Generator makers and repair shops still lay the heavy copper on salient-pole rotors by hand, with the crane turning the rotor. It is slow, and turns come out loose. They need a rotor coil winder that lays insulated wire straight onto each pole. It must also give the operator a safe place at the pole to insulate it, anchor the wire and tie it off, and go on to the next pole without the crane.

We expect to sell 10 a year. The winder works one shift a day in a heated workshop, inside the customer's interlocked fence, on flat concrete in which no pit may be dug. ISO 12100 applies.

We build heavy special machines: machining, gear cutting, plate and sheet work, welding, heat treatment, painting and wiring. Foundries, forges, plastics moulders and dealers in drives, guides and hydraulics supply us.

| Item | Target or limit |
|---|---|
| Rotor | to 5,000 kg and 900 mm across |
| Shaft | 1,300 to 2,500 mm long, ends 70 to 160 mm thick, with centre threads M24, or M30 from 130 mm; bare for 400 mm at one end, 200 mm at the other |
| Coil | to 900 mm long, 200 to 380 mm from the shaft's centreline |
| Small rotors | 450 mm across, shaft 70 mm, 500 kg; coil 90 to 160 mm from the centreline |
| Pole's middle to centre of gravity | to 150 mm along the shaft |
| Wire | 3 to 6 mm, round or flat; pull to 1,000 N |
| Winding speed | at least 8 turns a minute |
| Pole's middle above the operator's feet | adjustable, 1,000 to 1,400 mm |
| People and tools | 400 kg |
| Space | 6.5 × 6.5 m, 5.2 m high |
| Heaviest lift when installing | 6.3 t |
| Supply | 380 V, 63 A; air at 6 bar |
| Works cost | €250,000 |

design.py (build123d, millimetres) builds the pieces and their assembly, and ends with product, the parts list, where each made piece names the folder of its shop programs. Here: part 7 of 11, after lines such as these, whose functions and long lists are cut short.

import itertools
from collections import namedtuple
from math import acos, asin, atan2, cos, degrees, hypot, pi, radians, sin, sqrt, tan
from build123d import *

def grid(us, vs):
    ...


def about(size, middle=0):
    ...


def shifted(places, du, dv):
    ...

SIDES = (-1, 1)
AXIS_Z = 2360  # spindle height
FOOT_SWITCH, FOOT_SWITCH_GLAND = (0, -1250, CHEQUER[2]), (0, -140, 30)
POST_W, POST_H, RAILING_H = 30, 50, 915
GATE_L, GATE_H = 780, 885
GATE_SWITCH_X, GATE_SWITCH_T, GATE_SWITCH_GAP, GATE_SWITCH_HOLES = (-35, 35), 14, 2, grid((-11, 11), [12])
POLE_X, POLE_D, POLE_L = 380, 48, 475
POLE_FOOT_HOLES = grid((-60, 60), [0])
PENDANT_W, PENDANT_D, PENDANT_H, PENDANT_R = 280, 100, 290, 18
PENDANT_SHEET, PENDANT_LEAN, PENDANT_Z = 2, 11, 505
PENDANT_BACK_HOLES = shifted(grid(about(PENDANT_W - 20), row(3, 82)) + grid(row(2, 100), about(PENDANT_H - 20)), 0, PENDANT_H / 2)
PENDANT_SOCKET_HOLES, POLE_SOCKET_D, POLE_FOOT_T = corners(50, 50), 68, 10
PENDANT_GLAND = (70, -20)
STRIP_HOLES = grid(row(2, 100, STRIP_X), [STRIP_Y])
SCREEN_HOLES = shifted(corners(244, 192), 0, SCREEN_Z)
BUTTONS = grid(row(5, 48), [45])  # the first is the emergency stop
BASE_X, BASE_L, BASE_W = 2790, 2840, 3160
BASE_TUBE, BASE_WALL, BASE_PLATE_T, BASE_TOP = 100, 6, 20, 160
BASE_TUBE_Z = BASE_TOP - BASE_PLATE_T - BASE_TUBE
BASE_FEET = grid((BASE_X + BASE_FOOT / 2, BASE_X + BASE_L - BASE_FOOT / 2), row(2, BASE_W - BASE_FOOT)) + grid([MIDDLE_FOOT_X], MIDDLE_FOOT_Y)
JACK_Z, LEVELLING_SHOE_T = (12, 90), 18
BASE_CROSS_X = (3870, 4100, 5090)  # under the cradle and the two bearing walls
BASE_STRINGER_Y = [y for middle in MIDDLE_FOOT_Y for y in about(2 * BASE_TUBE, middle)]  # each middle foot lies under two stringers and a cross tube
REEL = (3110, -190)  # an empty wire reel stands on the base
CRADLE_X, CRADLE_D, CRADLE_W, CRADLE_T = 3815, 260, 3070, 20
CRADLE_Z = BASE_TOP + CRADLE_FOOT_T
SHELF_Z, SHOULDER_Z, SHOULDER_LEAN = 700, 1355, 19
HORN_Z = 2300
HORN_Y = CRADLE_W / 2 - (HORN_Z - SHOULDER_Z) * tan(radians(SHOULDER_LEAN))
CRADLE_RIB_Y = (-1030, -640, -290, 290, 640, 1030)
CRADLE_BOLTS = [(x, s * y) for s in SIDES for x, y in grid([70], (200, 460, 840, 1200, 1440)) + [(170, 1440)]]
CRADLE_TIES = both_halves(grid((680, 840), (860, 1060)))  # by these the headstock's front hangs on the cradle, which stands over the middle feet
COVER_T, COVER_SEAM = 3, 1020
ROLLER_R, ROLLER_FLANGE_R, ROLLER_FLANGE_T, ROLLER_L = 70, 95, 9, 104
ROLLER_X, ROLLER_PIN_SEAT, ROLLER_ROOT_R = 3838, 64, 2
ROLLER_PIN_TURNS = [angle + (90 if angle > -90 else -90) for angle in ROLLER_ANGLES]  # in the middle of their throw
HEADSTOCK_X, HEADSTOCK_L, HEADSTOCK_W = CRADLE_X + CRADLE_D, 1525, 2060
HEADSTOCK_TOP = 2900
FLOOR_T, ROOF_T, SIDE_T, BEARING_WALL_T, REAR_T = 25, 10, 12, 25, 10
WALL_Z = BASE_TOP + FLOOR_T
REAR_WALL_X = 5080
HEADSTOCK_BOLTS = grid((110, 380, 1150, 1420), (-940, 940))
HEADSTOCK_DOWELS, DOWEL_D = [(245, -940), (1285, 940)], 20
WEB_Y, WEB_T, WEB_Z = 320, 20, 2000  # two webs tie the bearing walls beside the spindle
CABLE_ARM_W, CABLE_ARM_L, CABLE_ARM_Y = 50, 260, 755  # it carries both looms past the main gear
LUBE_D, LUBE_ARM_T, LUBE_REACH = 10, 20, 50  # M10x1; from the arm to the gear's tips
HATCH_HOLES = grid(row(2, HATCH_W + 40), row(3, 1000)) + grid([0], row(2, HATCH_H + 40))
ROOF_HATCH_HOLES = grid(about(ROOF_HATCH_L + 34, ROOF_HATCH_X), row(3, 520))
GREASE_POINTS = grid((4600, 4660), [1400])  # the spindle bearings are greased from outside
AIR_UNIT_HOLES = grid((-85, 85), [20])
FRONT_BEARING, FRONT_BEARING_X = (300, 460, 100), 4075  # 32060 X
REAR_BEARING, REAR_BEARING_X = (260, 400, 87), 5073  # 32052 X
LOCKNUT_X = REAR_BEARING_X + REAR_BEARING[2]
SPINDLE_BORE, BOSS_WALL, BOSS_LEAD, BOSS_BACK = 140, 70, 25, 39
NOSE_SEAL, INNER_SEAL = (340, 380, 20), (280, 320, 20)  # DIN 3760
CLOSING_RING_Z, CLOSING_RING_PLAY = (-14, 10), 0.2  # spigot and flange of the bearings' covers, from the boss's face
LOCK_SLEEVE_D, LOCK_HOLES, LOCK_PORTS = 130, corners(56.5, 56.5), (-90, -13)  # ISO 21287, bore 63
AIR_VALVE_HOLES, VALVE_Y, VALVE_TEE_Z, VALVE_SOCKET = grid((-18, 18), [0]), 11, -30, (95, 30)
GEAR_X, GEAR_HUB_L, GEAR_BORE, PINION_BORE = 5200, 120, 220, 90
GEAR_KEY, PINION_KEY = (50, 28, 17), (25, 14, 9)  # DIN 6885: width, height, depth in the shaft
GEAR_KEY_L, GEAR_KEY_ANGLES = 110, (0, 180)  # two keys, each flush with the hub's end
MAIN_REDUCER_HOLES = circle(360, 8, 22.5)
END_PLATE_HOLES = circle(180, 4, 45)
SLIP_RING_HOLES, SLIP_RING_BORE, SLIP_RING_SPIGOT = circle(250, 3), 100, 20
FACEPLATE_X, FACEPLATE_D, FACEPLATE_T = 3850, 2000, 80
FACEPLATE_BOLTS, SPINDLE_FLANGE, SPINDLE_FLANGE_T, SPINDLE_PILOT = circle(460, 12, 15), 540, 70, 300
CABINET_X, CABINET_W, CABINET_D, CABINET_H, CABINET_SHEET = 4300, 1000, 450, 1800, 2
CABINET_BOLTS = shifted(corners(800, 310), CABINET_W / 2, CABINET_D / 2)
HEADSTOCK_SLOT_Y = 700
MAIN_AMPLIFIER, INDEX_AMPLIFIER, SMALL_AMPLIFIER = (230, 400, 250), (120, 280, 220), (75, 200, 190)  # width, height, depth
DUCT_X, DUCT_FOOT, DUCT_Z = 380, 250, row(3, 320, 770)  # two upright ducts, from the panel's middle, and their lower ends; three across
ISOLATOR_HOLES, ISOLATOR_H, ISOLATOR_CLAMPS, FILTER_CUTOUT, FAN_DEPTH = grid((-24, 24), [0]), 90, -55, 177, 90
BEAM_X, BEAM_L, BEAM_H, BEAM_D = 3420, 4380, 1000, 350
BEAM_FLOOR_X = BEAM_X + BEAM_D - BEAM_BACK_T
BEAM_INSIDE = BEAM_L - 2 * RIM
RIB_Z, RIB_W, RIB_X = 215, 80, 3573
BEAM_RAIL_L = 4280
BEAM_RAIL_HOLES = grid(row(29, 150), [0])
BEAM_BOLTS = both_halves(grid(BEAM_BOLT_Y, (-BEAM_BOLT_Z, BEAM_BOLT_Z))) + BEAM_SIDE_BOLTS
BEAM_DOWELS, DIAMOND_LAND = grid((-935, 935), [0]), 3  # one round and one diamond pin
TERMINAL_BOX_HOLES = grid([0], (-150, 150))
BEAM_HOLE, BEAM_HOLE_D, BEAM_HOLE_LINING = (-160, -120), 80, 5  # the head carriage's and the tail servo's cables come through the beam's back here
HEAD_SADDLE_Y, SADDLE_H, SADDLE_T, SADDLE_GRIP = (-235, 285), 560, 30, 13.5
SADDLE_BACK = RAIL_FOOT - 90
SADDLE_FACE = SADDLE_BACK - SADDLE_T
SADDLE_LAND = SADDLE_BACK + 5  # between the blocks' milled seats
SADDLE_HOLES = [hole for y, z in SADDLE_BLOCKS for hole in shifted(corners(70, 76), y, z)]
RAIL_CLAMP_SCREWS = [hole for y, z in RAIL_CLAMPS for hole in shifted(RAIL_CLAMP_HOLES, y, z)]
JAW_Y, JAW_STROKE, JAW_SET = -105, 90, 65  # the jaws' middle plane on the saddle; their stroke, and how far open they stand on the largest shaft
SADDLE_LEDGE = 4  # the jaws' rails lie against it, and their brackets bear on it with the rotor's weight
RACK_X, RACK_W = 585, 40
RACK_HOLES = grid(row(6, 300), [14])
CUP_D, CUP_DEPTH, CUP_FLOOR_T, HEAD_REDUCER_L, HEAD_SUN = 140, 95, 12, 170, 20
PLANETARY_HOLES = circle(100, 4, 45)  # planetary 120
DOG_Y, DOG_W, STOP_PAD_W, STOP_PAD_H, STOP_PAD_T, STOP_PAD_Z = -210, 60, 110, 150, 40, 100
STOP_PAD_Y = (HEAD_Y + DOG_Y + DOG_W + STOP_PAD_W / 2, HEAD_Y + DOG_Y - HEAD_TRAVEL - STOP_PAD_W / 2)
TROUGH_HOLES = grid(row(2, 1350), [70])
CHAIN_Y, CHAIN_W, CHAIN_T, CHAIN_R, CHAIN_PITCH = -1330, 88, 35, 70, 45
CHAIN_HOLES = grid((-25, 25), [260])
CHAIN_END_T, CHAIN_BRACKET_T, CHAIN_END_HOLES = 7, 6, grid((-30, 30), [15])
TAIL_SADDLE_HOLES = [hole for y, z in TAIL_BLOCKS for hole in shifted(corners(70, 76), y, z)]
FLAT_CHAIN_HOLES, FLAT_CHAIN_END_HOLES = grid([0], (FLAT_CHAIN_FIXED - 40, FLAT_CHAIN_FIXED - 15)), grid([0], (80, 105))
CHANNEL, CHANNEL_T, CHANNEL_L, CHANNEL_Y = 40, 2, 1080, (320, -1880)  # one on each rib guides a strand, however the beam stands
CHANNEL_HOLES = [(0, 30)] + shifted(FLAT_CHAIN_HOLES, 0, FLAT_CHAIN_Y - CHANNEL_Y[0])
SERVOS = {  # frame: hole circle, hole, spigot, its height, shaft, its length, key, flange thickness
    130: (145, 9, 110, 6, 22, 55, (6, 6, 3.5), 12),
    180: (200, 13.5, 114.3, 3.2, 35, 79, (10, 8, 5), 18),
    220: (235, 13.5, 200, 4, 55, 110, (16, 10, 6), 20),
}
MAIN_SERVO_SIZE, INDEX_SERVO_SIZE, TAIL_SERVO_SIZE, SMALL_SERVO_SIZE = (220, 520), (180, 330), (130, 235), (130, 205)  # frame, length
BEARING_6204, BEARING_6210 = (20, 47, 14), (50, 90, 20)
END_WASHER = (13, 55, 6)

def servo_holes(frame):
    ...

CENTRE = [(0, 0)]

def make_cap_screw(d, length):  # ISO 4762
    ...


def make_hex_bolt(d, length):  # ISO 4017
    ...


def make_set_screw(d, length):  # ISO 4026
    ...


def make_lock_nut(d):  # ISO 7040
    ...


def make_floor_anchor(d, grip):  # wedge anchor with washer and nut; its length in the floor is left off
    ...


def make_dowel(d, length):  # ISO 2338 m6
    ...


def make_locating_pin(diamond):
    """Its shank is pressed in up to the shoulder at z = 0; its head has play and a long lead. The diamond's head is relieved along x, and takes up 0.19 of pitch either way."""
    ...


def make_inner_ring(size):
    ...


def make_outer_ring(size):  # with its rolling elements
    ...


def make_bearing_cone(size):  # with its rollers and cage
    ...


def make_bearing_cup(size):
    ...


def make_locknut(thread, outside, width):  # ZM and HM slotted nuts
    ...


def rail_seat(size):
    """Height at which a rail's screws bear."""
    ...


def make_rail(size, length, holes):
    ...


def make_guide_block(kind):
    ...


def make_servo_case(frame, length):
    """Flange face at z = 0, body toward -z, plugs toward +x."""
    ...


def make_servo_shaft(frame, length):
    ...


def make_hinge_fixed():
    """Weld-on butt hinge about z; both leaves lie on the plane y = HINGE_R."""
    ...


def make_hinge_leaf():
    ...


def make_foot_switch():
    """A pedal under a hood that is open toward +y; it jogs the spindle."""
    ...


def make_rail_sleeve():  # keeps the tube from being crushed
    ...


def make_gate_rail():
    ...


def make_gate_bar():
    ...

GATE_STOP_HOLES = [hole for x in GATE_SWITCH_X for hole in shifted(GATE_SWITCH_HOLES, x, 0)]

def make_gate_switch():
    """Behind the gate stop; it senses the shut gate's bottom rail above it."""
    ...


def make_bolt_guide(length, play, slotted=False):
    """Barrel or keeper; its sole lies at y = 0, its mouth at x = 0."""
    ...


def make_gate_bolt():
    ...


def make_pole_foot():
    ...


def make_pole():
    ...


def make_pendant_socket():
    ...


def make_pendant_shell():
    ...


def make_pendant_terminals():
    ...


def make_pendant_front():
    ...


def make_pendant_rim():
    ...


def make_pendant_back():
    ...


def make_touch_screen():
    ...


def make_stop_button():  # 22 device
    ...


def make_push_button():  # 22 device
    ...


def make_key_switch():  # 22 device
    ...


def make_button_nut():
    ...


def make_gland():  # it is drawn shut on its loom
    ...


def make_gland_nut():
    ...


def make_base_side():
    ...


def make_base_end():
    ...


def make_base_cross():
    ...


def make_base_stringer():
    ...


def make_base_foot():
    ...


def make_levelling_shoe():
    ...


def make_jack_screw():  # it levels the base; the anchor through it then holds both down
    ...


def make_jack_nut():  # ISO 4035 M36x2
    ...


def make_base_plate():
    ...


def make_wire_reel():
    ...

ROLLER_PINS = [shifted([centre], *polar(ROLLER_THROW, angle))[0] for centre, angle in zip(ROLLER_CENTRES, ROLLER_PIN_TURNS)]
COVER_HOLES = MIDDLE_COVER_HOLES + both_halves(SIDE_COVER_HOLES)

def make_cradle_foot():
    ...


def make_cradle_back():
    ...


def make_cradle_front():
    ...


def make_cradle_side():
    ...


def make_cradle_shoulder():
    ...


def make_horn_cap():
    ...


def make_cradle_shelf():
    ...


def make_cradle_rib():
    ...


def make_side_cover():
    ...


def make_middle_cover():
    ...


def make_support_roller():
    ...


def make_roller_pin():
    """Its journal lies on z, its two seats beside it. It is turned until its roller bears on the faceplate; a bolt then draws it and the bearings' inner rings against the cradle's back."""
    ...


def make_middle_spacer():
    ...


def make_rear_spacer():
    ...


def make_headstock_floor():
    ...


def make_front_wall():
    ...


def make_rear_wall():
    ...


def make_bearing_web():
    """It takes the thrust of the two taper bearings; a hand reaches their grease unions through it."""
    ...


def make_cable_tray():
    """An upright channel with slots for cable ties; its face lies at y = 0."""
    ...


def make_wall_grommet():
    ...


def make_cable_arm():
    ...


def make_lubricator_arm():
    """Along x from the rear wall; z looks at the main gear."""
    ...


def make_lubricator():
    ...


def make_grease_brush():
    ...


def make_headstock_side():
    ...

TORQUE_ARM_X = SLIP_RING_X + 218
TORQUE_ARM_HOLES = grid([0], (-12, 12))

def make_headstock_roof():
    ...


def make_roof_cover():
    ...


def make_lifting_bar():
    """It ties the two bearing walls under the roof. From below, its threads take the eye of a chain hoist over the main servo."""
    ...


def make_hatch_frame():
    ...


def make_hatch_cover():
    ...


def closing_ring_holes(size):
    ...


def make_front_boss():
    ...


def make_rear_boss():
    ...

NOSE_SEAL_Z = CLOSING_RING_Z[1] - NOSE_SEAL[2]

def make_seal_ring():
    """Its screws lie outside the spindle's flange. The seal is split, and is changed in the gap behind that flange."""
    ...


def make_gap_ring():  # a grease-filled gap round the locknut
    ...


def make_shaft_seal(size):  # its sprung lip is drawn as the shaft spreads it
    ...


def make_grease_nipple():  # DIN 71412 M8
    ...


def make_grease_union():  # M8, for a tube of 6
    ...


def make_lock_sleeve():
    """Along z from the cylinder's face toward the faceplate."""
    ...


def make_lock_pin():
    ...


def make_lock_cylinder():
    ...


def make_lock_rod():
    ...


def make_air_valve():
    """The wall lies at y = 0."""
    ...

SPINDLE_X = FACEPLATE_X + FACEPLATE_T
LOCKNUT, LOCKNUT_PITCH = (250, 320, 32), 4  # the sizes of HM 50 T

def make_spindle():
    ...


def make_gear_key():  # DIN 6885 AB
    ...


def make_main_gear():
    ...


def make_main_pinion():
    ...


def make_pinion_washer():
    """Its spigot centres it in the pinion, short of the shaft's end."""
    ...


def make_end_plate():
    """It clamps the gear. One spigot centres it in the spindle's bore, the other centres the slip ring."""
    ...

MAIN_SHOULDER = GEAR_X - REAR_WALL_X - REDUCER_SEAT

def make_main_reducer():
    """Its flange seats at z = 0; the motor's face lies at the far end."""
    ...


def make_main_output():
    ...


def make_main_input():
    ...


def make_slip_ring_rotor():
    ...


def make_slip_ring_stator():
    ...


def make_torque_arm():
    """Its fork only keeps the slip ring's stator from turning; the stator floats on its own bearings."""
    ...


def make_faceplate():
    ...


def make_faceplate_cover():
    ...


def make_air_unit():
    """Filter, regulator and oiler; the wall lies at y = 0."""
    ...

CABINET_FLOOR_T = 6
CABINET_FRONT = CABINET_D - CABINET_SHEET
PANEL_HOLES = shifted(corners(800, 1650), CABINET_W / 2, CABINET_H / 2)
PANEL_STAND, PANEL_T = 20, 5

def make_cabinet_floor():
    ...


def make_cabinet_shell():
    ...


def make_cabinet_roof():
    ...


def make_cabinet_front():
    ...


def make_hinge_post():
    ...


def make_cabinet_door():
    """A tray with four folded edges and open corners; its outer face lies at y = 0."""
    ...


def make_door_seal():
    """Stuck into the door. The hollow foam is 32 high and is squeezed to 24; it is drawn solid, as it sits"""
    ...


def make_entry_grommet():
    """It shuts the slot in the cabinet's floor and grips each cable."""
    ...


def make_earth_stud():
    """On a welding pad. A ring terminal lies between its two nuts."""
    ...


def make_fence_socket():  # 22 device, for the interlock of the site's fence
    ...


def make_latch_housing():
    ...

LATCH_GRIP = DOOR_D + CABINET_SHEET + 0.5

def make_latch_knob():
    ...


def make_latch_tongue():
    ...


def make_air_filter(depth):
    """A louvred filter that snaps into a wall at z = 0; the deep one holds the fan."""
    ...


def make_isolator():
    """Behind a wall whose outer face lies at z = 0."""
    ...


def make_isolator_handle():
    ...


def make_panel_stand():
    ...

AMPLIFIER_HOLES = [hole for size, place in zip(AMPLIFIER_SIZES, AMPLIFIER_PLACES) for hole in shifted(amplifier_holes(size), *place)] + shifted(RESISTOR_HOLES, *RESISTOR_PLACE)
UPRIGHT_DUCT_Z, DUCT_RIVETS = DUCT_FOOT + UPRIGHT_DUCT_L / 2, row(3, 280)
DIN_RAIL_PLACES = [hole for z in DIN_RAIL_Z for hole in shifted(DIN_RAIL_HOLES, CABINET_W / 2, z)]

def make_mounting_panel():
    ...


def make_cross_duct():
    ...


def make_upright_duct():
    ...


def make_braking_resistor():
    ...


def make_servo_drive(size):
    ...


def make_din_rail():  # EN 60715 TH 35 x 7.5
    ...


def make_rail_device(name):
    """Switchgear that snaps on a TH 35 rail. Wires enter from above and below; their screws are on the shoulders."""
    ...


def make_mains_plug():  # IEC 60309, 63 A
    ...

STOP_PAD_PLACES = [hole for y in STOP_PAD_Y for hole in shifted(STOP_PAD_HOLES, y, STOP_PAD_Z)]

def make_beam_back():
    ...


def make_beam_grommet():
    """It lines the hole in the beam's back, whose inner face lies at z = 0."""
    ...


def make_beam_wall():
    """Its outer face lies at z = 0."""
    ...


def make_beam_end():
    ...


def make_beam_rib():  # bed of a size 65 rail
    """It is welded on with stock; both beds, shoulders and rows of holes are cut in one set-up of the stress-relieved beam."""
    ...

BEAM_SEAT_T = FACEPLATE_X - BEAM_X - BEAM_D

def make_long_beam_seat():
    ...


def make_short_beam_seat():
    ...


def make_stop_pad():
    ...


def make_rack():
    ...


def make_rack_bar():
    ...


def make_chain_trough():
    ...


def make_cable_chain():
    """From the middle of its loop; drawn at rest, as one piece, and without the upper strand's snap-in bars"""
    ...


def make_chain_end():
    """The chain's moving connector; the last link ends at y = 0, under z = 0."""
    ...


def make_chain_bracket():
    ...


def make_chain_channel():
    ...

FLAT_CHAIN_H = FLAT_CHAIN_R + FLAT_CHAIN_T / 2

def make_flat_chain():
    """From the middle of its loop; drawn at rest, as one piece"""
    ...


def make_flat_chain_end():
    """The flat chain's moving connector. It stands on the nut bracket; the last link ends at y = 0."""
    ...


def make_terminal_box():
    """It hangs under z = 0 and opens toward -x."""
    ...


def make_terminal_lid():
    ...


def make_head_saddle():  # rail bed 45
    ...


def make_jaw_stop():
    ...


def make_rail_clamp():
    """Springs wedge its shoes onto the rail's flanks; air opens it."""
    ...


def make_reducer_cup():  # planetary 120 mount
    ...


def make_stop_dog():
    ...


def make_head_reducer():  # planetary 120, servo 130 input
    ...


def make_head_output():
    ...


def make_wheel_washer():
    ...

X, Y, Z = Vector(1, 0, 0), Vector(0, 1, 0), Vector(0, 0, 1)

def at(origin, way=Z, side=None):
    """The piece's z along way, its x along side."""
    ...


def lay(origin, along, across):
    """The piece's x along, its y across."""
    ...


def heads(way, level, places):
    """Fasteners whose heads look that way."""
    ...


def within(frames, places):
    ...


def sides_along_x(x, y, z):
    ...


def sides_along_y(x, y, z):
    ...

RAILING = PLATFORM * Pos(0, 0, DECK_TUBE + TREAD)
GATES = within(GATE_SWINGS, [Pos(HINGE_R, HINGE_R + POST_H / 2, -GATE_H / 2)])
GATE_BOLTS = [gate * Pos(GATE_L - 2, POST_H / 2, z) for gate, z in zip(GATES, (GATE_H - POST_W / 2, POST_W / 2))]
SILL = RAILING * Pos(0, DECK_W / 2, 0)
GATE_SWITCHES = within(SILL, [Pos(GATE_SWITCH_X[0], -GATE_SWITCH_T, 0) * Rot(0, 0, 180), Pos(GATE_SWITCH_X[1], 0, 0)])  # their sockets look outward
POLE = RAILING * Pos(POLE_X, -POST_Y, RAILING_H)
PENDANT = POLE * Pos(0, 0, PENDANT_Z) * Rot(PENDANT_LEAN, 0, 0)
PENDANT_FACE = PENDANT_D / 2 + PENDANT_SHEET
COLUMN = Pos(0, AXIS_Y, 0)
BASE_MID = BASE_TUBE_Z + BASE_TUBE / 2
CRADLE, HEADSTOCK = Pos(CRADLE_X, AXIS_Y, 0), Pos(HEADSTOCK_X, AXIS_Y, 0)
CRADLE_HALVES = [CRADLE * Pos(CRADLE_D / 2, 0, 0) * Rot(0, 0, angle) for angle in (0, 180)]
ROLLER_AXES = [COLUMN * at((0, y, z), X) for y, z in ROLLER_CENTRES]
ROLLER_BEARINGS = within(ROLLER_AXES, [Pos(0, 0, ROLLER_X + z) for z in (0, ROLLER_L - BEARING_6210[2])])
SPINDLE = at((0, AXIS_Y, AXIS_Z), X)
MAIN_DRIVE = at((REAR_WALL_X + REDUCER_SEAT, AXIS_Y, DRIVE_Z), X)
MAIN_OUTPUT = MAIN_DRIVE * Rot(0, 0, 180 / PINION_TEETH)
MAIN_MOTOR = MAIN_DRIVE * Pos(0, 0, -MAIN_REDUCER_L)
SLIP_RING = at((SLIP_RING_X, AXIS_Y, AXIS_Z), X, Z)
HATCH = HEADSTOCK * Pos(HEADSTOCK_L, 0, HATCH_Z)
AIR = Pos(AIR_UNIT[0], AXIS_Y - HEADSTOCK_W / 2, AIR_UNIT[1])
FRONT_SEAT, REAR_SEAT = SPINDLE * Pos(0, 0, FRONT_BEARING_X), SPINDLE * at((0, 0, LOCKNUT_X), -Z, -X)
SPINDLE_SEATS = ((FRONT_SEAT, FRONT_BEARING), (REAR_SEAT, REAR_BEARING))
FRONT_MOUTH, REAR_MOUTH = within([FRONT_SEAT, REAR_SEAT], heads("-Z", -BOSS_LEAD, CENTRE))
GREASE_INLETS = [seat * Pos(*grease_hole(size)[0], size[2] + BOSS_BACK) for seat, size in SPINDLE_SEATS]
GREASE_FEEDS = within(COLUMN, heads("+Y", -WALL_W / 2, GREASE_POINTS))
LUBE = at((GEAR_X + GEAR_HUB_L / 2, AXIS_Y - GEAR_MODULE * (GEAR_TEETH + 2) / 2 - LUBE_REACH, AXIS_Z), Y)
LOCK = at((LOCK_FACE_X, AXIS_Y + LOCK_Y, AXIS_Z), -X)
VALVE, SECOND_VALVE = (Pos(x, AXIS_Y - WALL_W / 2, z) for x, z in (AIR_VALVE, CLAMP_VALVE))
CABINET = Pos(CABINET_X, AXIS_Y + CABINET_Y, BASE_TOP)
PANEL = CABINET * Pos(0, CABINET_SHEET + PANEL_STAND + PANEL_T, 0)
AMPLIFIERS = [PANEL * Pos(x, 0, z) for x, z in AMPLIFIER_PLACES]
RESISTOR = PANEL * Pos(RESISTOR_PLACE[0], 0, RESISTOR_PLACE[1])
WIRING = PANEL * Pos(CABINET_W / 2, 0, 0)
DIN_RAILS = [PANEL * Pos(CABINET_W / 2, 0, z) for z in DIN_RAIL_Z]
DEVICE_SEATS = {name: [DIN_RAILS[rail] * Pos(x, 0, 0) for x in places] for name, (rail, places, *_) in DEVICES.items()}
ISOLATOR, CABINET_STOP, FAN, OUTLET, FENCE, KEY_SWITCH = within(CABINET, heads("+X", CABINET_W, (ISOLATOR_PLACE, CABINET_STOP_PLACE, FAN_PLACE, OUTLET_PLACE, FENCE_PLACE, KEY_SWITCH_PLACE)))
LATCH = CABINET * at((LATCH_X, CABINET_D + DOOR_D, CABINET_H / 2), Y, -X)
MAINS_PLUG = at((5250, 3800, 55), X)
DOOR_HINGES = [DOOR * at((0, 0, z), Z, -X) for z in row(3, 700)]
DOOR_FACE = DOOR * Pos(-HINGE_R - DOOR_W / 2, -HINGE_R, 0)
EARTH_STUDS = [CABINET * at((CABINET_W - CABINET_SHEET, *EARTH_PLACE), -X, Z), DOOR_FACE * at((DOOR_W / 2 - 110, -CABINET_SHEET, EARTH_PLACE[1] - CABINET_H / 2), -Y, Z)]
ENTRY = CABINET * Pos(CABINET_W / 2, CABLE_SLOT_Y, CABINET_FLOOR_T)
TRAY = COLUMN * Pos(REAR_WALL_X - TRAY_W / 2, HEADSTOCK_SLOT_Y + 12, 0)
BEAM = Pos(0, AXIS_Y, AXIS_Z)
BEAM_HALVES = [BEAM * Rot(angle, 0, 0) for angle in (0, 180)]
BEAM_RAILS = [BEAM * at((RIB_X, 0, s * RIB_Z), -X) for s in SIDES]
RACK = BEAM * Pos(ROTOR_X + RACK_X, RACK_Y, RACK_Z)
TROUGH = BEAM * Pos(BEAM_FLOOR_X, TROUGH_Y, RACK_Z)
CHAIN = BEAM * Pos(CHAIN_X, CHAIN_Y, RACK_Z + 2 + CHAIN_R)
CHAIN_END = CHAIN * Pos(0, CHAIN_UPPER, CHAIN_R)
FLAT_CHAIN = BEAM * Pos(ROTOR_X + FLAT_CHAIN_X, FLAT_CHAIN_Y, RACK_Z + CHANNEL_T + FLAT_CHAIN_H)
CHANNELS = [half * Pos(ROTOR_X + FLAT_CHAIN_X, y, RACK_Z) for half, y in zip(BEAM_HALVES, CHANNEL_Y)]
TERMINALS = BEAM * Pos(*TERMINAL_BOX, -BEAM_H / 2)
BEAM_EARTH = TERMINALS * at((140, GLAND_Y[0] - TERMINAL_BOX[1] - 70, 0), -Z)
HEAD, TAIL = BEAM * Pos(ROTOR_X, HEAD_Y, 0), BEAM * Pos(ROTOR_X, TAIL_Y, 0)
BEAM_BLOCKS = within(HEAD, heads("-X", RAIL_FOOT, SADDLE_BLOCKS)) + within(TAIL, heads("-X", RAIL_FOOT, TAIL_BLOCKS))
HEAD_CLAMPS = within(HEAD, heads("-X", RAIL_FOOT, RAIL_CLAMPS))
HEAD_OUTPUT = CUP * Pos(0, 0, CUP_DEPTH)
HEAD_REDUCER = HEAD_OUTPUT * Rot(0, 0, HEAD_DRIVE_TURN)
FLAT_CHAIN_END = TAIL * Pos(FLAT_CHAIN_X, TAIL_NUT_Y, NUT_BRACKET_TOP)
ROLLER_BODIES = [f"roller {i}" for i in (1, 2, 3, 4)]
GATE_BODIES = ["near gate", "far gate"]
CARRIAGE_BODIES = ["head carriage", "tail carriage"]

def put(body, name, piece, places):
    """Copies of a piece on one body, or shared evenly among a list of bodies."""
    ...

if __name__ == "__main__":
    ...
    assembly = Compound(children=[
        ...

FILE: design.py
        *put(GATE_BODIES, "Gate rail", make_gate_rail(), within(GATES, [lay((0, 0, 0), X, Z), lay((0, 0, GATE_H), X, -Z)])),  # Gate rail
        *put(GATE_BODIES, "Gate bar", make_gate_bar(), within(GATES, [lay((i * (GATE_L - POST_W) / 3, 0, POST_W), Z, X) for i in (1, 2)])),  # Gate bar
        *put("near gate", "Bolt barrel", make_bolt_guide(140, 0.2, slotted=True), GATE_BOLTS[0]),  # Bolt barrel
        *put("gate bolt", "Gate bolt", make_gate_bolt(), GATE_BOLTS[0]),  # Gate bolt
        *put("far gate", "Bolt keeper", make_bolt_guide(45, 1), GATE_BOLTS[1]),  # Bolt keeper
        *put("platform", "Gate switch", make_gate_switch(), GATE_SWITCHES),  # Gate switch
        *put("platform", "Gate switch screw", make_cap_screw(4, 20), within(SILL, heads("-Y", -GATE_SWITCH_T, GATE_STOP_HOLES))),  # Gate switch screw
        *put("platform", "Rail sleeve", make_rail_sleeve(), within(POLE, heads("-Z", 0, POLE_FOOT_HOLES))),  # Rail sleeve
        *put("platform", "Pole foot", make_pole_foot(), POLE),  # Pole foot
        *put("platform", "Pole bolt", make_hex_bolt(8, 50), within(POLE, heads("+Z", POLE_FOOT_T, POLE_FOOT_HOLES))),  # Pole bolt
        *put("platform", "Pole nut", make_lock_nut(8), within(POLE, heads("-Z", -POST_W, POLE_FOOT_HOLES))),  # Pole nut
        *put("platform", "Pole", make_pole(), POLE * Pos(0, 0, POLE_FOOT_T)),  # Pole
        *put("platform", "Pendant socket", make_pendant_socket(), POLE * Pos(0, 0, PENDANT_Z)),  # Pendant socket
        *put("platform", "Pole set screw", make_set_screw(8, 10), within(POLE, heads("+Y", POLE_D / 2 + 10, grid([0], (26, PENDANT_Z - 42))))),  # Pole set screw
        *put("platform", "Pendant shell", make_pendant_shell(), PENDANT),  # Pendant shell
        *put("platform", "Pendant front", make_pendant_front(), PENDANT * Pos(0, PENDANT_D / 2, 0)),  # Pendant front
        *put("platform", "Pendant rim", make_pendant_rim(), PENDANT * Pos(0, -PENDANT_D / 2, 0)),  # Pendant rim
        *put("platform", "Pendant back", make_pendant_back(), PENDANT * Pos(0, -PENDANT_D / 2, 0)),  # Pendant back
        *put("platform", "Pendant back screw", make_cap_screw(4, 8), within(PENDANT, heads("-Y", -PENDANT_FACE, PENDANT_BACK_HOLES))),  # Pendant screw
        *put("platform", "Socket screw", make_cap_screw(6, 12), within(PENDANT, heads("+Z", PENDANT_SHEET, PENDANT_SOCKET_HOLES))),  # Guard screw
        *put("platform", "Touch screen", make_touch_screen(), PENDANT * Pos(0, PENDANT_FACE, 0)),  # Touch screen
        *put("platform", "Pendant screw", make_cap_screw(4, 8), within(PENDANT, heads("-Y", PENDANT_D / 2, SCREEN_HOLES))),  # Pendant screw
        *put("platform", "Stop button", make_stop_button(), within(PENDANT, heads("+Y", PENDANT_FACE, BUTTONS[:1]))),  # Stop button
        *put("platform", "Push button", make_push_button(), within(PENDANT, heads("+Y", PENDANT_FACE, BUTTONS[1:]))),  # Push button
        *put("platform", "Button nut", make_button_nut(), within(PENDANT, heads("-Y", PENDANT_D / 2, BUTTONS))),  # Button nut
        *put("platform", "Pendant terminals", make_pendant_terminals(), PENDANT),  # Pendant terminals
        *put("platform", "Pendant screw", make_cap_screw(4, 8), within(PENDANT, heads("+Z", PENDANT_H, STRIP_HOLES))),  # Pendant screw
        *put("platform", "Foot switch", make_foot_switch(), RAILING * Pos(*FOOT_SWITCH)),  # Foot switch
        *put("platform", "Gland", make_gland(), within(PENDANT, heads("-Z", 0, [PENDANT_GLAND]))),  # Gland
        *put("platform", "Gland nut", make_gland_nut(), within(PENDANT, heads("+Z", PENDANT_SHEET, [PENDANT_GLAND]))),  # Gland nut
        *put("frame", "Levelling shoe", make_levelling_shoe(), within(COLUMN, heads("+Z", 0, BASE_FEET))),  # Levelling shoe
        *put("frame", "Jack screw", make_jack_screw(), within(COLUMN, heads("+Z", 0, BASE_FEET))),  # Jack screw
        *put("frame", "Base anchor", make_floor_anchor(16, JACK_Z[1]), within(COLUMN, heads("+Z", 0, BASE_FEET))),  # Base anchor
        *put("frame", "Jack nut", make_jack_nut(), within(COLUMN, heads("+Z", BASE_TUBE_Z, BASE_FEET))),  # Jack nut
        *put("frame", "Base foot", make_base_foot(), within(COLUMN, heads("+Z", BASE_TUBE_Z, BASE_FEET))),  # Base foot
        *put("frame", "Base side", make_base_side(), within(COLUMN, sides_along_x((BASE_X, BASE_X + BASE_L), about(BASE_W), BASE_MID))),  # Base side
        *put("frame", "Base end", make_base_end(), within(COLUMN, sides_along_y((BASE_X, BASE_X + BASE_L), about(BASE_W), BASE_MID))),  # Base end
        *put("frame", "Base cross", make_base_cross(), [COLUMN * lay((x - BASE_TUBE / 2, BASE_TUBE - BASE_W / 2, BASE_MID), Y, X) for x in BASE_CROSS_X]),  # Base cross
        *put("frame", "Base stringer", make_base_stringer(), [COLUMN * lay((BASE_X + BASE_TUBE, y - BASE_TUBE / 2, BASE_MID), X, Y) for y in BASE_STRINGER_Y]),  # Base stringer
        *put("frame", "Base plate", make_base_plate(), COLUMN * Pos(BASE_X, 0, BASE_TOP)),  # Base plate
        *put("frame", "Headstock dowel", make_dowel(DOWEL_D, 40), within(HEADSTOCK, heads("+Z", BASE_TOP - BASE_PLATE_T, HEADSTOCK_DOWELS))),  # Headstock dowel
        *put("frame", "Wire reel", make_wire_reel(), Pos(*REEL, BASE_TOP)),  # Wire reel
        *put("frame", "Cradle foot", make_cradle_foot(), CRADLE * Pos(0, 0, BASE_TOP)),  # Cradle foot
        *put("frame", "Cradle back", make_cradle_back(), CRADLE * Pos(CRADLE_D - CRADLE_T, 0, 0)),  # Cradle back
        *put("frame", "Cradle rib", make_cradle_rib(), [CRADLE * Pos(0, y, CRADLE_Z) for y in CRADLE_RIB_Y]),  # Cradle rib
        *put("frame", "Cradle shelf", make_cradle_shelf(), CRADLE * Pos(0, 0, SHELF_Z)),  # Cradle shelf
        *put("frame", "Cradle side", make_cradle_side(), [CRADLE * Pos(0, y, 0) for y in about(CRADLE_W - CRADLE_T)]),  # Cradle side
        *put("frame", "Cradle shoulder", make_cradle_shoulder(), within(CRADLE_HALVES, [Pos(0, CRADLE_W / 2, SHOULDER_Z) * Rot(SHOULDER_LEAN, 0, 0)])),  # Cradle shoulder
        *put("frame", "Cradle front", make_cradle_front(), CRADLE),  # Cradle front
        *put("frame", "Horn cap", make_horn_cap(), within(CRADLE_HALVES, [Pos(0, HORN_Y, HORN_Z)])),  # Horn cap
        *put("frame", "Cradle bolt", make_hex_bolt(16, 40), within(CRADLE, heads("+Z", CRADLE_Z, CRADLE_BOLTS))),  # Cradle bolt
        *put("frame", "Cradle tie bolt", make_hex_bolt(20, 45), within(CRADLE, heads("-X", CRADLE_D - CRADLE_T, CRADLE_TIES))),  # Headstock bolt
        *put("frame", "Middle cover", make_middle_cover(), CRADLE * Pos(-COVER_T / 2, 0, 0)),  # Middle cover
        *put("frame", "Side cover", make_side_cover(), [CRADLE * Pos(-COVER_T / 2, 0, 0) * Rot(0, 0, angle) for angle in (0, 180)]),  # Side cover
        *put("frame", "Cover screw", make_cap_screw(8, 16), within(CRADLE, heads("-X", -COVER_T, COVER_HOLES))),  # Cover screw
        *put("frame", "Roller pin", make_roller_pin(), [axis * Pos(0, 0, CRADLE_X) * Rot(0, 0, angle) for axis, angle in zip(ROLLER_AXES, ROLLER_PIN_TURNS)]),  # Roller pin
        *put("frame", "Roller pin washer", make_wheel_washer(), within(CRADLE, heads("+X", CRADLE_D, ROLLER_PINS))),  # Wheel washer
        *put("frame", "Roller pin bolt", make_hex_bolt(12, 25), within(CRADLE, heads("+X", CRADLE_D + END_WASHER[2], ROLLER_PINS))),  # Cabinet bolt
        *put("frame", "Middle spacer", make_middle_spacer(), within(ROLLER_AXES, [Pos(0, 0, ROLLER_X + BEARING_6210[2])])),  # Middle spacer
        *put("frame", "Rear spacer", make_rear_spacer(), within(ROLLER_AXES, [Pos(0, 0, ROLLER_X + ROLLER_L)])),  # Rear spacer
        *put("frame", "Roller bearing inner", make_inner_ring(BEARING_6210), ROLLER_BEARINGS),  # Roller bearing inner
        *put(ROLLER_BODIES, "Roller bearing outer", make_outer_ring(BEARING_6210), ROLLER_BEARINGS),  # Roller bearing outer
        *put(ROLLER_BODIES, "Support roller", make_support_roller(), within(ROLLER_AXES, [Pos(0, 0, ROLLER_X)])),  # Support roller
        *put("frame", "Headstock floor", make_headstock_floor(), HEADSTOCK * Pos(0, 0, BASE_TOP)),  # Headstock floor
        *put("frame", "Front wall", make_front_wall(), HEADSTOCK * Pos(0, 0, WALL_Z)),  # Front wall
        *put("frame", "Rear wall", make_rear_wall(), COLUMN * Pos(REAR_WALL_X, 0, WALL_Z)),  # Rear wall
        *put("frame", "Hatch frame", make_hatch_frame(), HEADSTOCK * Pos(HEADSTOCK_L, 0, WALL_Z)),  # Hatch frame
        *put("frame", "Headstock side", make_headstock_side(), [HEADSTOCK * Pos(0, y, WALL_Z) for y in about(HEADSTOCK_W - SIDE_T)]),  # Headstock side
        *put("frame", "Headstock roof", make_headstock_roof(), HEADSTOCK * Pos(0, 0, HEADSTOCK_TOP)),  # Headstock roof
        *put("frame", "Lifting bar", make_lifting_bar(), HEADSTOCK * Pos(0, 0, HEADSTOCK_TOP - ROOF_T)),  # Lifting bar
        *put("frame", "Bearing web", make_bearing_web(), [HEADSTOCK * Pos(0, s * WEB_Y, 0) for s in SIDES]),  # Bearing web
        *put("frame", "Cable tray", make_cable_tray(), TRAY),  # Cable tray
        *put("frame", "Cable arm", make_cable_arm(), COLUMN * Pos(REAR_WALL_X + BEARING_WALL_T, CABLE_ARM_Y, AXIS_Z)),  # Cable arm
        *put("frame", "Wall grommet", make_wall_grommet(), COLUMN * Pos(REAR_WALL_X, HEADSTOCK_SLOT_Y, AXIS_Z)),  # Wall grommet
        *put("frame", "Lubricator arm", make_lubricator_arm(), LUBE),  # Lubricator arm
        *put("frame", "Lubricator", make_lubricator(), LUBE * at((0, 0, -LUBE_ARM_T), -Z)),  # Lubricator
        *put("frame", "Grease brush", make_grease_brush(), LUBE),  # Grease brush
        *put("frame", "Front boss", make_front_boss(), FRONT_SEAT),  # Front boss
        *put("frame", "Rear boss", make_rear_boss(), REAR_SEAT),  # Rear boss
        *put("frame", "Headstock bolt", make_hex_bolt(20, 45), within(HEADSTOCK, heads("+Z", WALL_Z, HEADSTOCK_BOLTS))),  # Headstock bolt
        *put("frame", "Hatch cover", make_hatch_cover(), HATCH),  # Hatch cover
        *put("frame", "Hatch screw", make_cap_screw(8, 16), within(HATCH, heads("+X", COVER_T, HATCH_HOLES))),  # Cover screw
        *put("frame", "Roof cover", make_roof_cover(), HEADSTOCK * Pos(0, 0, HEADSTOCK_TOP)),  # Roof cover
        *put("frame", "Cover screw", make_cap_screw(8, 16), within(HEADSTOCK, heads("+Z", HEADSTOCK_TOP + COVER_T, ROOF_HATCH_HOLES))),  # Cover screw
        *put("frame", "Air unit", make_air_unit(), AIR),  # Air unit
        *put("frame", "Air unit screw", make_cap_screw(6, 12), within(AIR, heads("-Y", -4, AIR_UNIT_HOLES))),  # Guard screw
        *put("frame", "Front bearing cup", make_bearing_cup(FRONT_BEARING), FRONT_SEAT),  # Front bearing cup
        *put("beam", "Front bearing cone", make_bearing_cone(FRONT_BEARING), FRONT_SEAT),  # Front bearing cone
        *put("frame", "Rear bearing cup", make_bearing_cup(REAR_BEARING), REAR_SEAT),  # Rear bearing cup
        *put("beam", "Rear bearing cone", make_bearing_cone(REAR_BEARING), REAR_SEAT),  # Rear bearing cone
        *put("frame", "Seal ring", make_seal_ring(), FRONT_MOUTH),  # Seal ring
        *put("frame", "Nose seal", make_shaft_seal(NOSE_SEAL), FRONT_MOUTH * Pos(0, 0, NOSE_SEAL_Z)),  # Nose seal
        *put("frame", "Gap ring", make_gap_ring(), REAR_MOUTH),  # Gap ring
        *put("frame", "Seal ring screw", make_cap_screw(8, 25), within(FRONT_MOUTH, heads("+Z", CLOSING_RING_Z[1], closing_ring_holes(FRONT_BEARING)))),  # Track rail screw
        *put("frame", "Gap ring screw", make_cap_screw(8, 25), within(REAR_MOUTH, heads("+Z", CLOSING_RING_Z[1], closing_ring_holes(REAR_BEARING)))),  # Track rail screw
        *put("frame", "Inner seal", make_shaft_seal(INNER_SEAL), [seat * Pos(0, 0, size[2] + BOSS_BACK - INNER_SEAL[2]) for seat, size in SPINDLE_SEATS]),  # Inner seal
        *put("frame", "Grease union", make_grease_union(), GREASE_INLETS + GREASE_FEEDS),  # Grease union
        *put("frame", "Grease nipple", make_grease_nipple(), within(COLUMN, heads("-Y", -HEADSTOCK_W / 2, GREASE_POINTS))),  # Grease nipple
        *put("frame", "Lock sleeve", make_lock_sleeve(), LOCK),  # Lock sleeve
        *put("frame", "Lock cylinder", make_lock_cylinder(), LOCK),  # Lock cylinder
        *put("frame", "Lock cylinder screw", make_cap_screw(6, 110), within(LOCK, heads("-Z", -100, LOCK_HOLES))),  # Lock cylinder screw
        *put("lock pin", "Lock rod", make_lock_rod(), LOCK),  # Lock rod
        *put("lock pin", "Lock pin", make_lock_pin(), LOCK),  # Lock pin

        *put("frame", "Air valve", make_air_valve(), [VALVE, SECOND_VALVE]),  # Air valve
        *put("frame", "Air valve screw", make_cap_screw(4, 30), within([VALVE, SECOND_VALVE], heads("+Y", 22, AIR_VALVE_HOLES))),  # Air valve screw
        *put("beam", "Spindle", make_spindle(), SPINDLE * Pos(0, 0, SPINDLE_X)),  # Spindle
        *put("beam", "Spindle locknut", make_locknut(*LOCKNUT), SPINDLE * Pos(0, 0, LOCKNUT_X)),  # Spindle locknut
        *put("beam", "Gear key", make_gear_key(), [SPINDLE * Rot(0, 0, angle) * Pos(GEAR_BORE / 2 - GEAR_KEY[2], 0, SPINDLE_X) for angle in GEAR_KEY_ANGLES]),  # Gear key
        *put("beam", "Main gear", make_main_gear(), SPINDLE * Pos(0, 0, GEAR_X)),  # Main gear
        *put("beam", "End plate", make_end_plate(), SPINDLE * Pos(0, 0, GEAR_X + GEAR_HUB_L)),  # End plate
        *put("beam", "End plate screw", make_cap_screw(16, 40), within(SPINDLE, heads("+Z", GEAR_X + GEAR_HUB_L + 8.5, END_PLATE_HOLES))),  # Chuck screw
        *put("beam", "Slip ring rotor", make_slip_ring_rotor(), SLIP_RING),  # Slip ring rotor
        *put("beam", "Slip ring screw", make_cap_screw(10, 30), within(SLIP_RING, heads("+Z", 12, SLIP_RING_HOLES))),  # Sole screw
        *put("frame", "Slip ring stator", make_slip_ring_stator(), SLIP_RING),  # Slip ring stator
        *put("frame", "Torque arm", make_torque_arm(), BEAM * Pos(TORQUE_ARM_X, 0, 0)),  # Torque arm
        *put("frame", "Torque arm screw", make_cap_screw(8, 25), within(COLUMN, heads("+Z", HEADSTOCK_TOP, shifted(TORQUE_ARM_HOLES, TORQUE_ARM_X, 0)))),  # Track rail screw
        *put("frame", "Main reducer", make_main_reducer(), MAIN_DRIVE),  # Main reducer
        *put("frame", "Main reducer screw", make_cap_screw(16, 50), within(MAIN_DRIVE, heads("+Z", 25, MAIN_REDUCER_HOLES))),  # Main reducer screw
        *put("main pinion", "Main output", make_main_output(), MAIN_OUTPUT),  # Main output
        *put("main pinion", "Main pinion", make_main_pinion(), MAIN_OUTPUT * Pos(0, 0, MAIN_SHOULDER)),  # Main pinion
        *put("main pinion", "Pinion washer", make_pinion_washer(), MAIN_OUTPUT * Pos(0, 0, MAIN_SHOULDER + GEAR_HUB_L)),  # Pinion washer
        *put("main pinion", "Pinion bolt", make_hex_bolt(20, 45), MAIN_OUTPUT * Pos(0, 0, MAIN_SHOULDER + GEAR_HUB_L + 12)),  # Headstock bolt
        *put("main motor", "Main input", make_main_input(), MAIN_MOTOR),  # Main input
        *put("frame", "Main servo case", make_servo_case(*MAIN_SERVO_SIZE), MAIN_MOTOR),  # Main servo case
        *put("main motor", "Main servo shaft", make_servo_shaft(*MAIN_SERVO_SIZE), MAIN_MOTOR),  # Main servo shaft
        *put("frame", "Main servo screw", make_cap_screw(12, 40), within(MAIN_MOTOR, heads("-Z", -SERVOS[220][7], servo_holes(220)))),  # Main servo screw
        *put("frame", "Cabinet floor", make_cabinet_floor(), CABINET),  # Cabinet floor
        *put("frame", "Cabinet shell", make_cabinet_shell(), CABINET * Pos(CABINET_W / 2, 0, 0)),  # Cabinet shell
        *put("frame", "Cabinet roof", make_cabinet_roof(), CABINET * Pos(0, 0, CABINET_H)),  # Cabinet roof
        *put("frame", "Cabinet front", make_cabinet_front(), CABINET * Pos(0, CABINET_FRONT, 0)),  # Cabinet front
        *put("frame", "Hinge post", make_hinge_post(), CABINET * Pos(0, CABINET_D, 0)),  # Hinge post
        *put("frame", "Cabinet bolt", make_hex_bolt(12, 25), within(CABINET, heads("+Z", CABINET_FLOOR_T, CABINET_BOLTS))),  # Cabinet bolt
        *put("frame", "Panel stand", make_panel_stand(), within(CABINET, heads("+Y", CABINET_SHEET, PANEL_HOLES))),  # Panel stand
        *put("frame", "Mounting panel", make_mounting_panel(), CABINET * Pos(0, CABINET_SHEET + PANEL_STAND, 0)),  # Mounting panel
        *put("frame", "Panel screw", make_cap_screw(8, 16), within(CABINET, heads("+Y", CABINET_SHEET + PANEL_STAND + PANEL_T, PANEL_HOLES))),  # Cover screw
        *put("frame", "Main drive", make_servo_drive(MAIN_AMPLIFIER), AMPLIFIERS[0]),  # Main drive
        *put("frame", "Index drive", make_servo_drive(INDEX_AMPLIFIER), AMPLIFIERS[1]),  # Index drive
        *put("frame", "Small drive", make_servo_drive(SMALL_AMPLIFIER), AMPLIFIERS[2:]),  # Small drive
        *put("frame", "Braking resistor", make_braking_resistor(), RESISTOR),  # Braking resistor
        *put("frame", "Cross duct", make_cross_duct(), [WIRING * Pos(0, 0, z) for z in DUCT_Z]),  # Cross duct
        *put("frame", "Upright duct", make_upright_duct(), [WIRING * Pos(s * DUCT_X, 0, UPRIGHT_DUCT_Z) * Rot(0, -90, 0) for s in SIDES]),  # Upright duct
        *put("frame", "Device screw", make_cap_screw(5, 8), within(PANEL, heads("+Y", 3, AMPLIFIER_HOLES))),  # Device screw
        *put("frame", "DIN rail", make_din_rail(), DIN_RAILS),  # DIN rail
        *put("frame", "Device screw", make_cap_screw(5, 8), within(PANEL, heads("+Y", 1, DIN_RAIL_PLACES))),  # Device screw
        *put("frame", "Controller", make_rail_device("Controller"), DEVICE_SEATS["Controller"]),  # Controller
        *put("frame", "Safety relay", make_rail_device("Safety relay"), DEVICE_SEATS["Safety relay"]),  # Safety relay
        *put("frame", "Tension amplifier", make_rail_device("Tension amplifier"), DEVICE_SEATS["Tension amplifier"]),  # Tension amplifier
        *put("frame", "Power supply", make_rail_device("Power supply"), DEVICE_SEATS["Power supply"]),  # Power supply
        *put("frame", "Main breaker", make_rail_device("Main breaker"), DEVICE_SEATS["Main breaker"]),  # Main breaker
        *put("frame", "Breaker", make_rail_device("Breaker"), DEVICE_SEATS["Breaker"]),  # Breaker
        *put("frame", "Contactor", make_rail_device("Contactor"), DEVICE_SEATS["Contactor"]),  # Contactor
        *put("frame", "Pump starter", make_rail_device("Pump starter"), DEVICE_SEATS["Pump starter"]),  # Pump starter
        *put("frame", "Terminal strip", make_rail_device("Terminal strip"), DEVICE_SEATS["Terminal strip"]),  # Terminal strip
        *put("frame", "Isolator", make_isolator(), ISOLATOR),  # Isolator
        *put("frame", "Isolator handle", make_isolator_handle(), ISOLATOR),  # Isolator handle
        *put("frame", "Isolator screw", make_cap_screw(4, 16), within(ISOLATOR, heads("+Z", 5, ISOLATOR_HOLES))),  # Isolator screw
        *put("frame", "Stop button", make_stop_button(), CABINET_STOP),  # Stop button
        *put(["frame", "cabinet door"], "Button nut", make_button_nut(), within([CABINET_STOP, LATCH], heads("-Z", -CABINET_SHEET, CENTRE))),  # Button nut
        *put("frame", "Filter fan", make_air_filter(FAN_DEPTH), FAN),  # Filter fan
        *put("frame", "Outlet filter", make_air_filter(22), OUTLET),  # Outlet filter
        *put("cabinet door", "Latch housing", make_latch_housing(), LATCH),  # Latch housing
        *put("door latch", "Latch knob", make_latch_knob(), LATCH),  # Latch knob
        *put("door latch", "Latch tongue", make_latch_tongue(), LATCH * Pos(0, 0, -LATCH_GRIP)),  # Latch tongue
        *put("frame", "Mains plug", make_mains_plug(), MAINS_PLUG),  # Mains plug
        *put("frame", "Hinge fixed", make_hinge_fixed(), DOOR_HINGES),  # Hinge fixed
        *put("cabinet door", "Hinge leaf", make_hinge_leaf(), DOOR_HINGES),  # Hinge leaf
        *put("cabinet door", "Cabinet door", make_cabinet_door(), DOOR_FACE),  # Cabinet door
        *put("cabinet door", "Door seal", make_door_seal(), DOOR_FACE),  # Door seal
        *put(["frame", "cabinet door"], "Earth stud", make_earth_stud(), EARTH_STUDS),  # Earth stud
        *put("frame", "Entry grommet", make_entry_grommet(), ENTRY),  # Entry grommet
        *put("frame", "Fence socket", make_fence_socket(), FENCE),  # Fence socket
        *put("frame", "Button nut", make_button_nut(), within(FENCE, heads("-Z", -CABINET_SHEET, CENTRE))),  # Button nut
        *put("frame", "Key switch", make_key_switch(), KEY_SWITCH),  # Key switch
        *put("frame", "Button nut", make_button_nut(), within(KEY_SWITCH, heads("-Z", -CABINET_SHEET, CENTRE))),  # Button nut
        *put("beam", "Faceplate", make_faceplate(), SPINDLE * Pos(0, 0, FACEPLATE_X)),  # Faceplate
        *put("beam", "Faceplate cover", make_faceplate_cover(), SPINDLE * Pos(0, 0, FACEPLATE_X)),  # Faceplate cover
        *put("beam", "Faceplate screw", make_cap_screw(24, 100), within(SPINDLE, heads("-Z", FACEPLATE_X + 26, FACEPLATE_BOLTS))),  # Faceplate screw
        *put("beam", "Beam dowel", make_locating_pin(diamond=False), within(SPINDLE, heads("-Z", FACEPLATE_X, BEAM_DOWELS[:1]))),  # Beam dowel
        *put("beam", "Diamond pin", make_locating_pin(diamond=True), within(SPINDLE, heads("-Z", FACEPLATE_X, BEAM_DOWELS[1:]))),  # Diamond pin
        *put("beam", "Beam back", make_beam_back(), BEAM * Pos(BEAM_FLOOR_X, 0, 0)),  # Beam back
        *put("beam", "Beam grommet", make_beam_grommet(), BEAM * at((BEAM_FLOOR_X, *BEAM_HOLE), X)),  # Beam grommet
        *put("beam", "Beam wall", make_beam_wall(), within(BEAM_HALVES, [Pos(BEAM_X, 0, -BEAM_H / 2)])),  # Beam wall
        *put("beam", "Beam end", make_beam_end(), within(BEAM_HALVES, [Pos(BEAM_X, BEAM_INSIDE / 2, 0)])),  # Beam end
        *put("beam", "Beam rib", make_beam_rib(), within(BEAM_HALVES, [Pos(RIB_X, 0, -RIB_Z)])),  # Beam rib
        *put("beam", "Long beam seat", make_long_beam_seat(), within(BEAM_HALVES, [Pos(FACEPLATE_X - BEAM_SEAT_T / 2, 0, 0) * Rot(0, 0, angle) for angle in (0, 180)])),  # Long beam seat
        *put("beam", "Short beam seat", make_short_beam_seat(), within(BEAM_HALVES, [Pos(FACEPLATE_X - BEAM_SEAT_T / 2, 0, 0)])),  # Short beam seat
        *put("beam", "Beam bolt", make_hex_bolt(24, 150), within(BEAM, heads("-X", BEAM_FLOOR_X, BEAM_BOLTS))),  # Beam bolt
        *put("beam", "Beam rail", make_rail(65, BEAM_RAIL_L, BEAM_RAIL_HOLES), BEAM_RAILS),  # Beam rail
        *put("beam", "Beam rail screw", make_cap_screw(16, 60), within(BEAM_RAILS, heads("+Z", rail_seat(65), BEAM_RAIL_HOLES))),  # Beam rail screw
        *put("beam", "Stop pad", make_stop_pad(), [BEAM * Pos(BEAM_FLOOR_X, y, STOP_PAD_Z) for y in STOP_PAD_Y]),  # Stop pad
        *put("beam", "Stop pad screw", make_cap_screw(12, 50), within(BEAM, heads("-X", BEAM_FLOOR_X - STOP_PAD_T + 10, STOP_PAD_PLACES))),  # Stop pad screw
        *put("beam", "Rack bar", make_rack_bar(), RACK * Pos(RACK_W, 0, 0)),  # Rack bar
        *put("beam", "Rack", make_rack(), RACK),  # Rack
        *put("beam", "Rack screw", make_cap_screw(8, 45), within(RACK, heads("-X", 9, RACK_HOLES))),  # Rack screw
        *put("beam", "Chain trough", make_chain_trough(), TROUGH),  # Chain trough
        *put("beam", "Guard screw", make_cap_screw(6, 12), within(TROUGH, heads("-X", -2, TROUGH_HOLES))),  # Guard screw
        *put("beam", "Cable chain", make_cable_chain(), CHAIN),  # Cable chain
        *put("beam", "Chain screw", make_cap_screw(6, 20), within(CHAIN, heads("+Z", 5 - CHAIN_R, CHAIN_HOLES))),  # Shoe rail screw
        *put("head carriage", "Chain end", make_chain_end(), CHAIN_END),  # Chain end
        *put("head carriage", "Chain bracket", make_chain_bracket(), CHAIN_END * Pos(0, 0, CHAIN_END_T)),  # Chain bracket
        *put("head carriage", "Chain end screw", make_cap_screw(6, 12), within(CHAIN_END, heads("+Z", CHAIN_END_T + CHAIN_BRACKET_T, CHAIN_END_HOLES))),  # Guard screw
        *put("beam", "Flat chain", make_flat_chain(), FLAT_CHAIN),  # Flat chain
        *put("beam", "Chain channel", make_chain_channel(), within(CHANNELS, [Rot(0, 0, 90)])),  # Chain channel
        *put("beam", "Channel screw", make_cap_screw(6, 12), within(CHANNELS, heads("+Z", CHANNEL_T, CHANNEL_HOLES[:1])) + within(CHANNELS[1], heads("+Z", CHANNEL_T, CHANNEL_HOLES[1:]))),  # Guard screw
        *put("beam", "Flat chain screw", make_cap_screw(6, 20), within(FLAT_CHAIN, heads("+Z", 3 - FLAT_CHAIN_H, FLAT_CHAIN_HOLES))),  # Shoe rail screw
        *put("tail carriage", "Flat chain end", make_flat_chain_end(), FLAT_CHAIN_END),  # Flat chain end
        *put("tail carriage", "Chain end screw", make_cap_screw(6, 12), within(FLAT_CHAIN_END, heads("+Z", 4, FLAT_CHAIN_END_HOLES))),  # Guard screw
        *put("beam", "Terminal box", make_terminal_box(), TERMINALS),  # Terminal box
        *put("beam", "Panel screw", make_cap_screw(8, 16), within(TERMINALS, heads("-Z", -3, TERMINAL_BOX_HOLES))),  # Cover screw
        *put("beam", "Terminal lid", make_terminal_lid(), TERMINALS),  # Terminal lid
        *put("beam", "Earth stud", make_earth_stud(), BEAM_EARTH),  # Earth stud
        *put(CARRIAGE_BODIES, "Beam block", make_guide_block("square 65"), BEAM_BLOCKS),  # Beam block
        *put("head carriage", "Rail clamp", make_rail_clamp(), HEAD_CLAMPS),  # Rail clamp
        *put("head carriage", "Rail clamp screw", make_cap_screw(10, 30), within(HEAD, heads("-X", SADDLE_BACK - SADDLE_GRIP, RAIL_CLAMP_SCREWS))),  # Sole screw
        *put("head carriage", "Saddle screw", make_cap_screw(16, 35), within(HEAD, heads("-X", SADDLE_BACK - SADDLE_GRIP, SADDLE_HOLES))),  # Saddle screw
        *put("tail carriage", "Saddle screw", make_cap_screw(16, 35), within(TAIL, heads("-X", SADDLE_BACK - SADDLE_GRIP, TAIL_SADDLE_HOLES))),  # Saddle screw
        *put("head carriage", "Head saddle", make_head_saddle(), HEAD * Pos(SADDLE_FACE, 0, 0)),  # Head saddle
        *put("head carriage", "Stop dog", make_stop_dog(), HEAD * Pos(SADDLE_LAND, DOG_Y, STOP_PAD_Z)),  # Stop dog
        *put("head carriage", "Jaw stop", make_jaw_stop(), HEAD * Pos(SADDLE_FACE - SADDLE_LEDGE, JAW_Y, 0)),  # Jaw stop
        *put("head carriage", "Reducer cup", make_reducer_cup(), HEAD_REDUCER * Pos(0, 0, -CUP_DEPTH)),  # Reducer cup
        *put("head carriage", "Head reducer", make_head_reducer(), HEAD_REDUCER),  # Head reducer
        *put("head carriage", "Head reducer screw", make_cap_screw(10, 25), within(HEAD_REDUCER, heads("+Z", CUP_FLOOR_T, PLANETARY_HOLES))),  # Head reducer screw
        *put("rack pinion", "Head output", make_head_output(), HEAD_OUTPUT),  # Head output
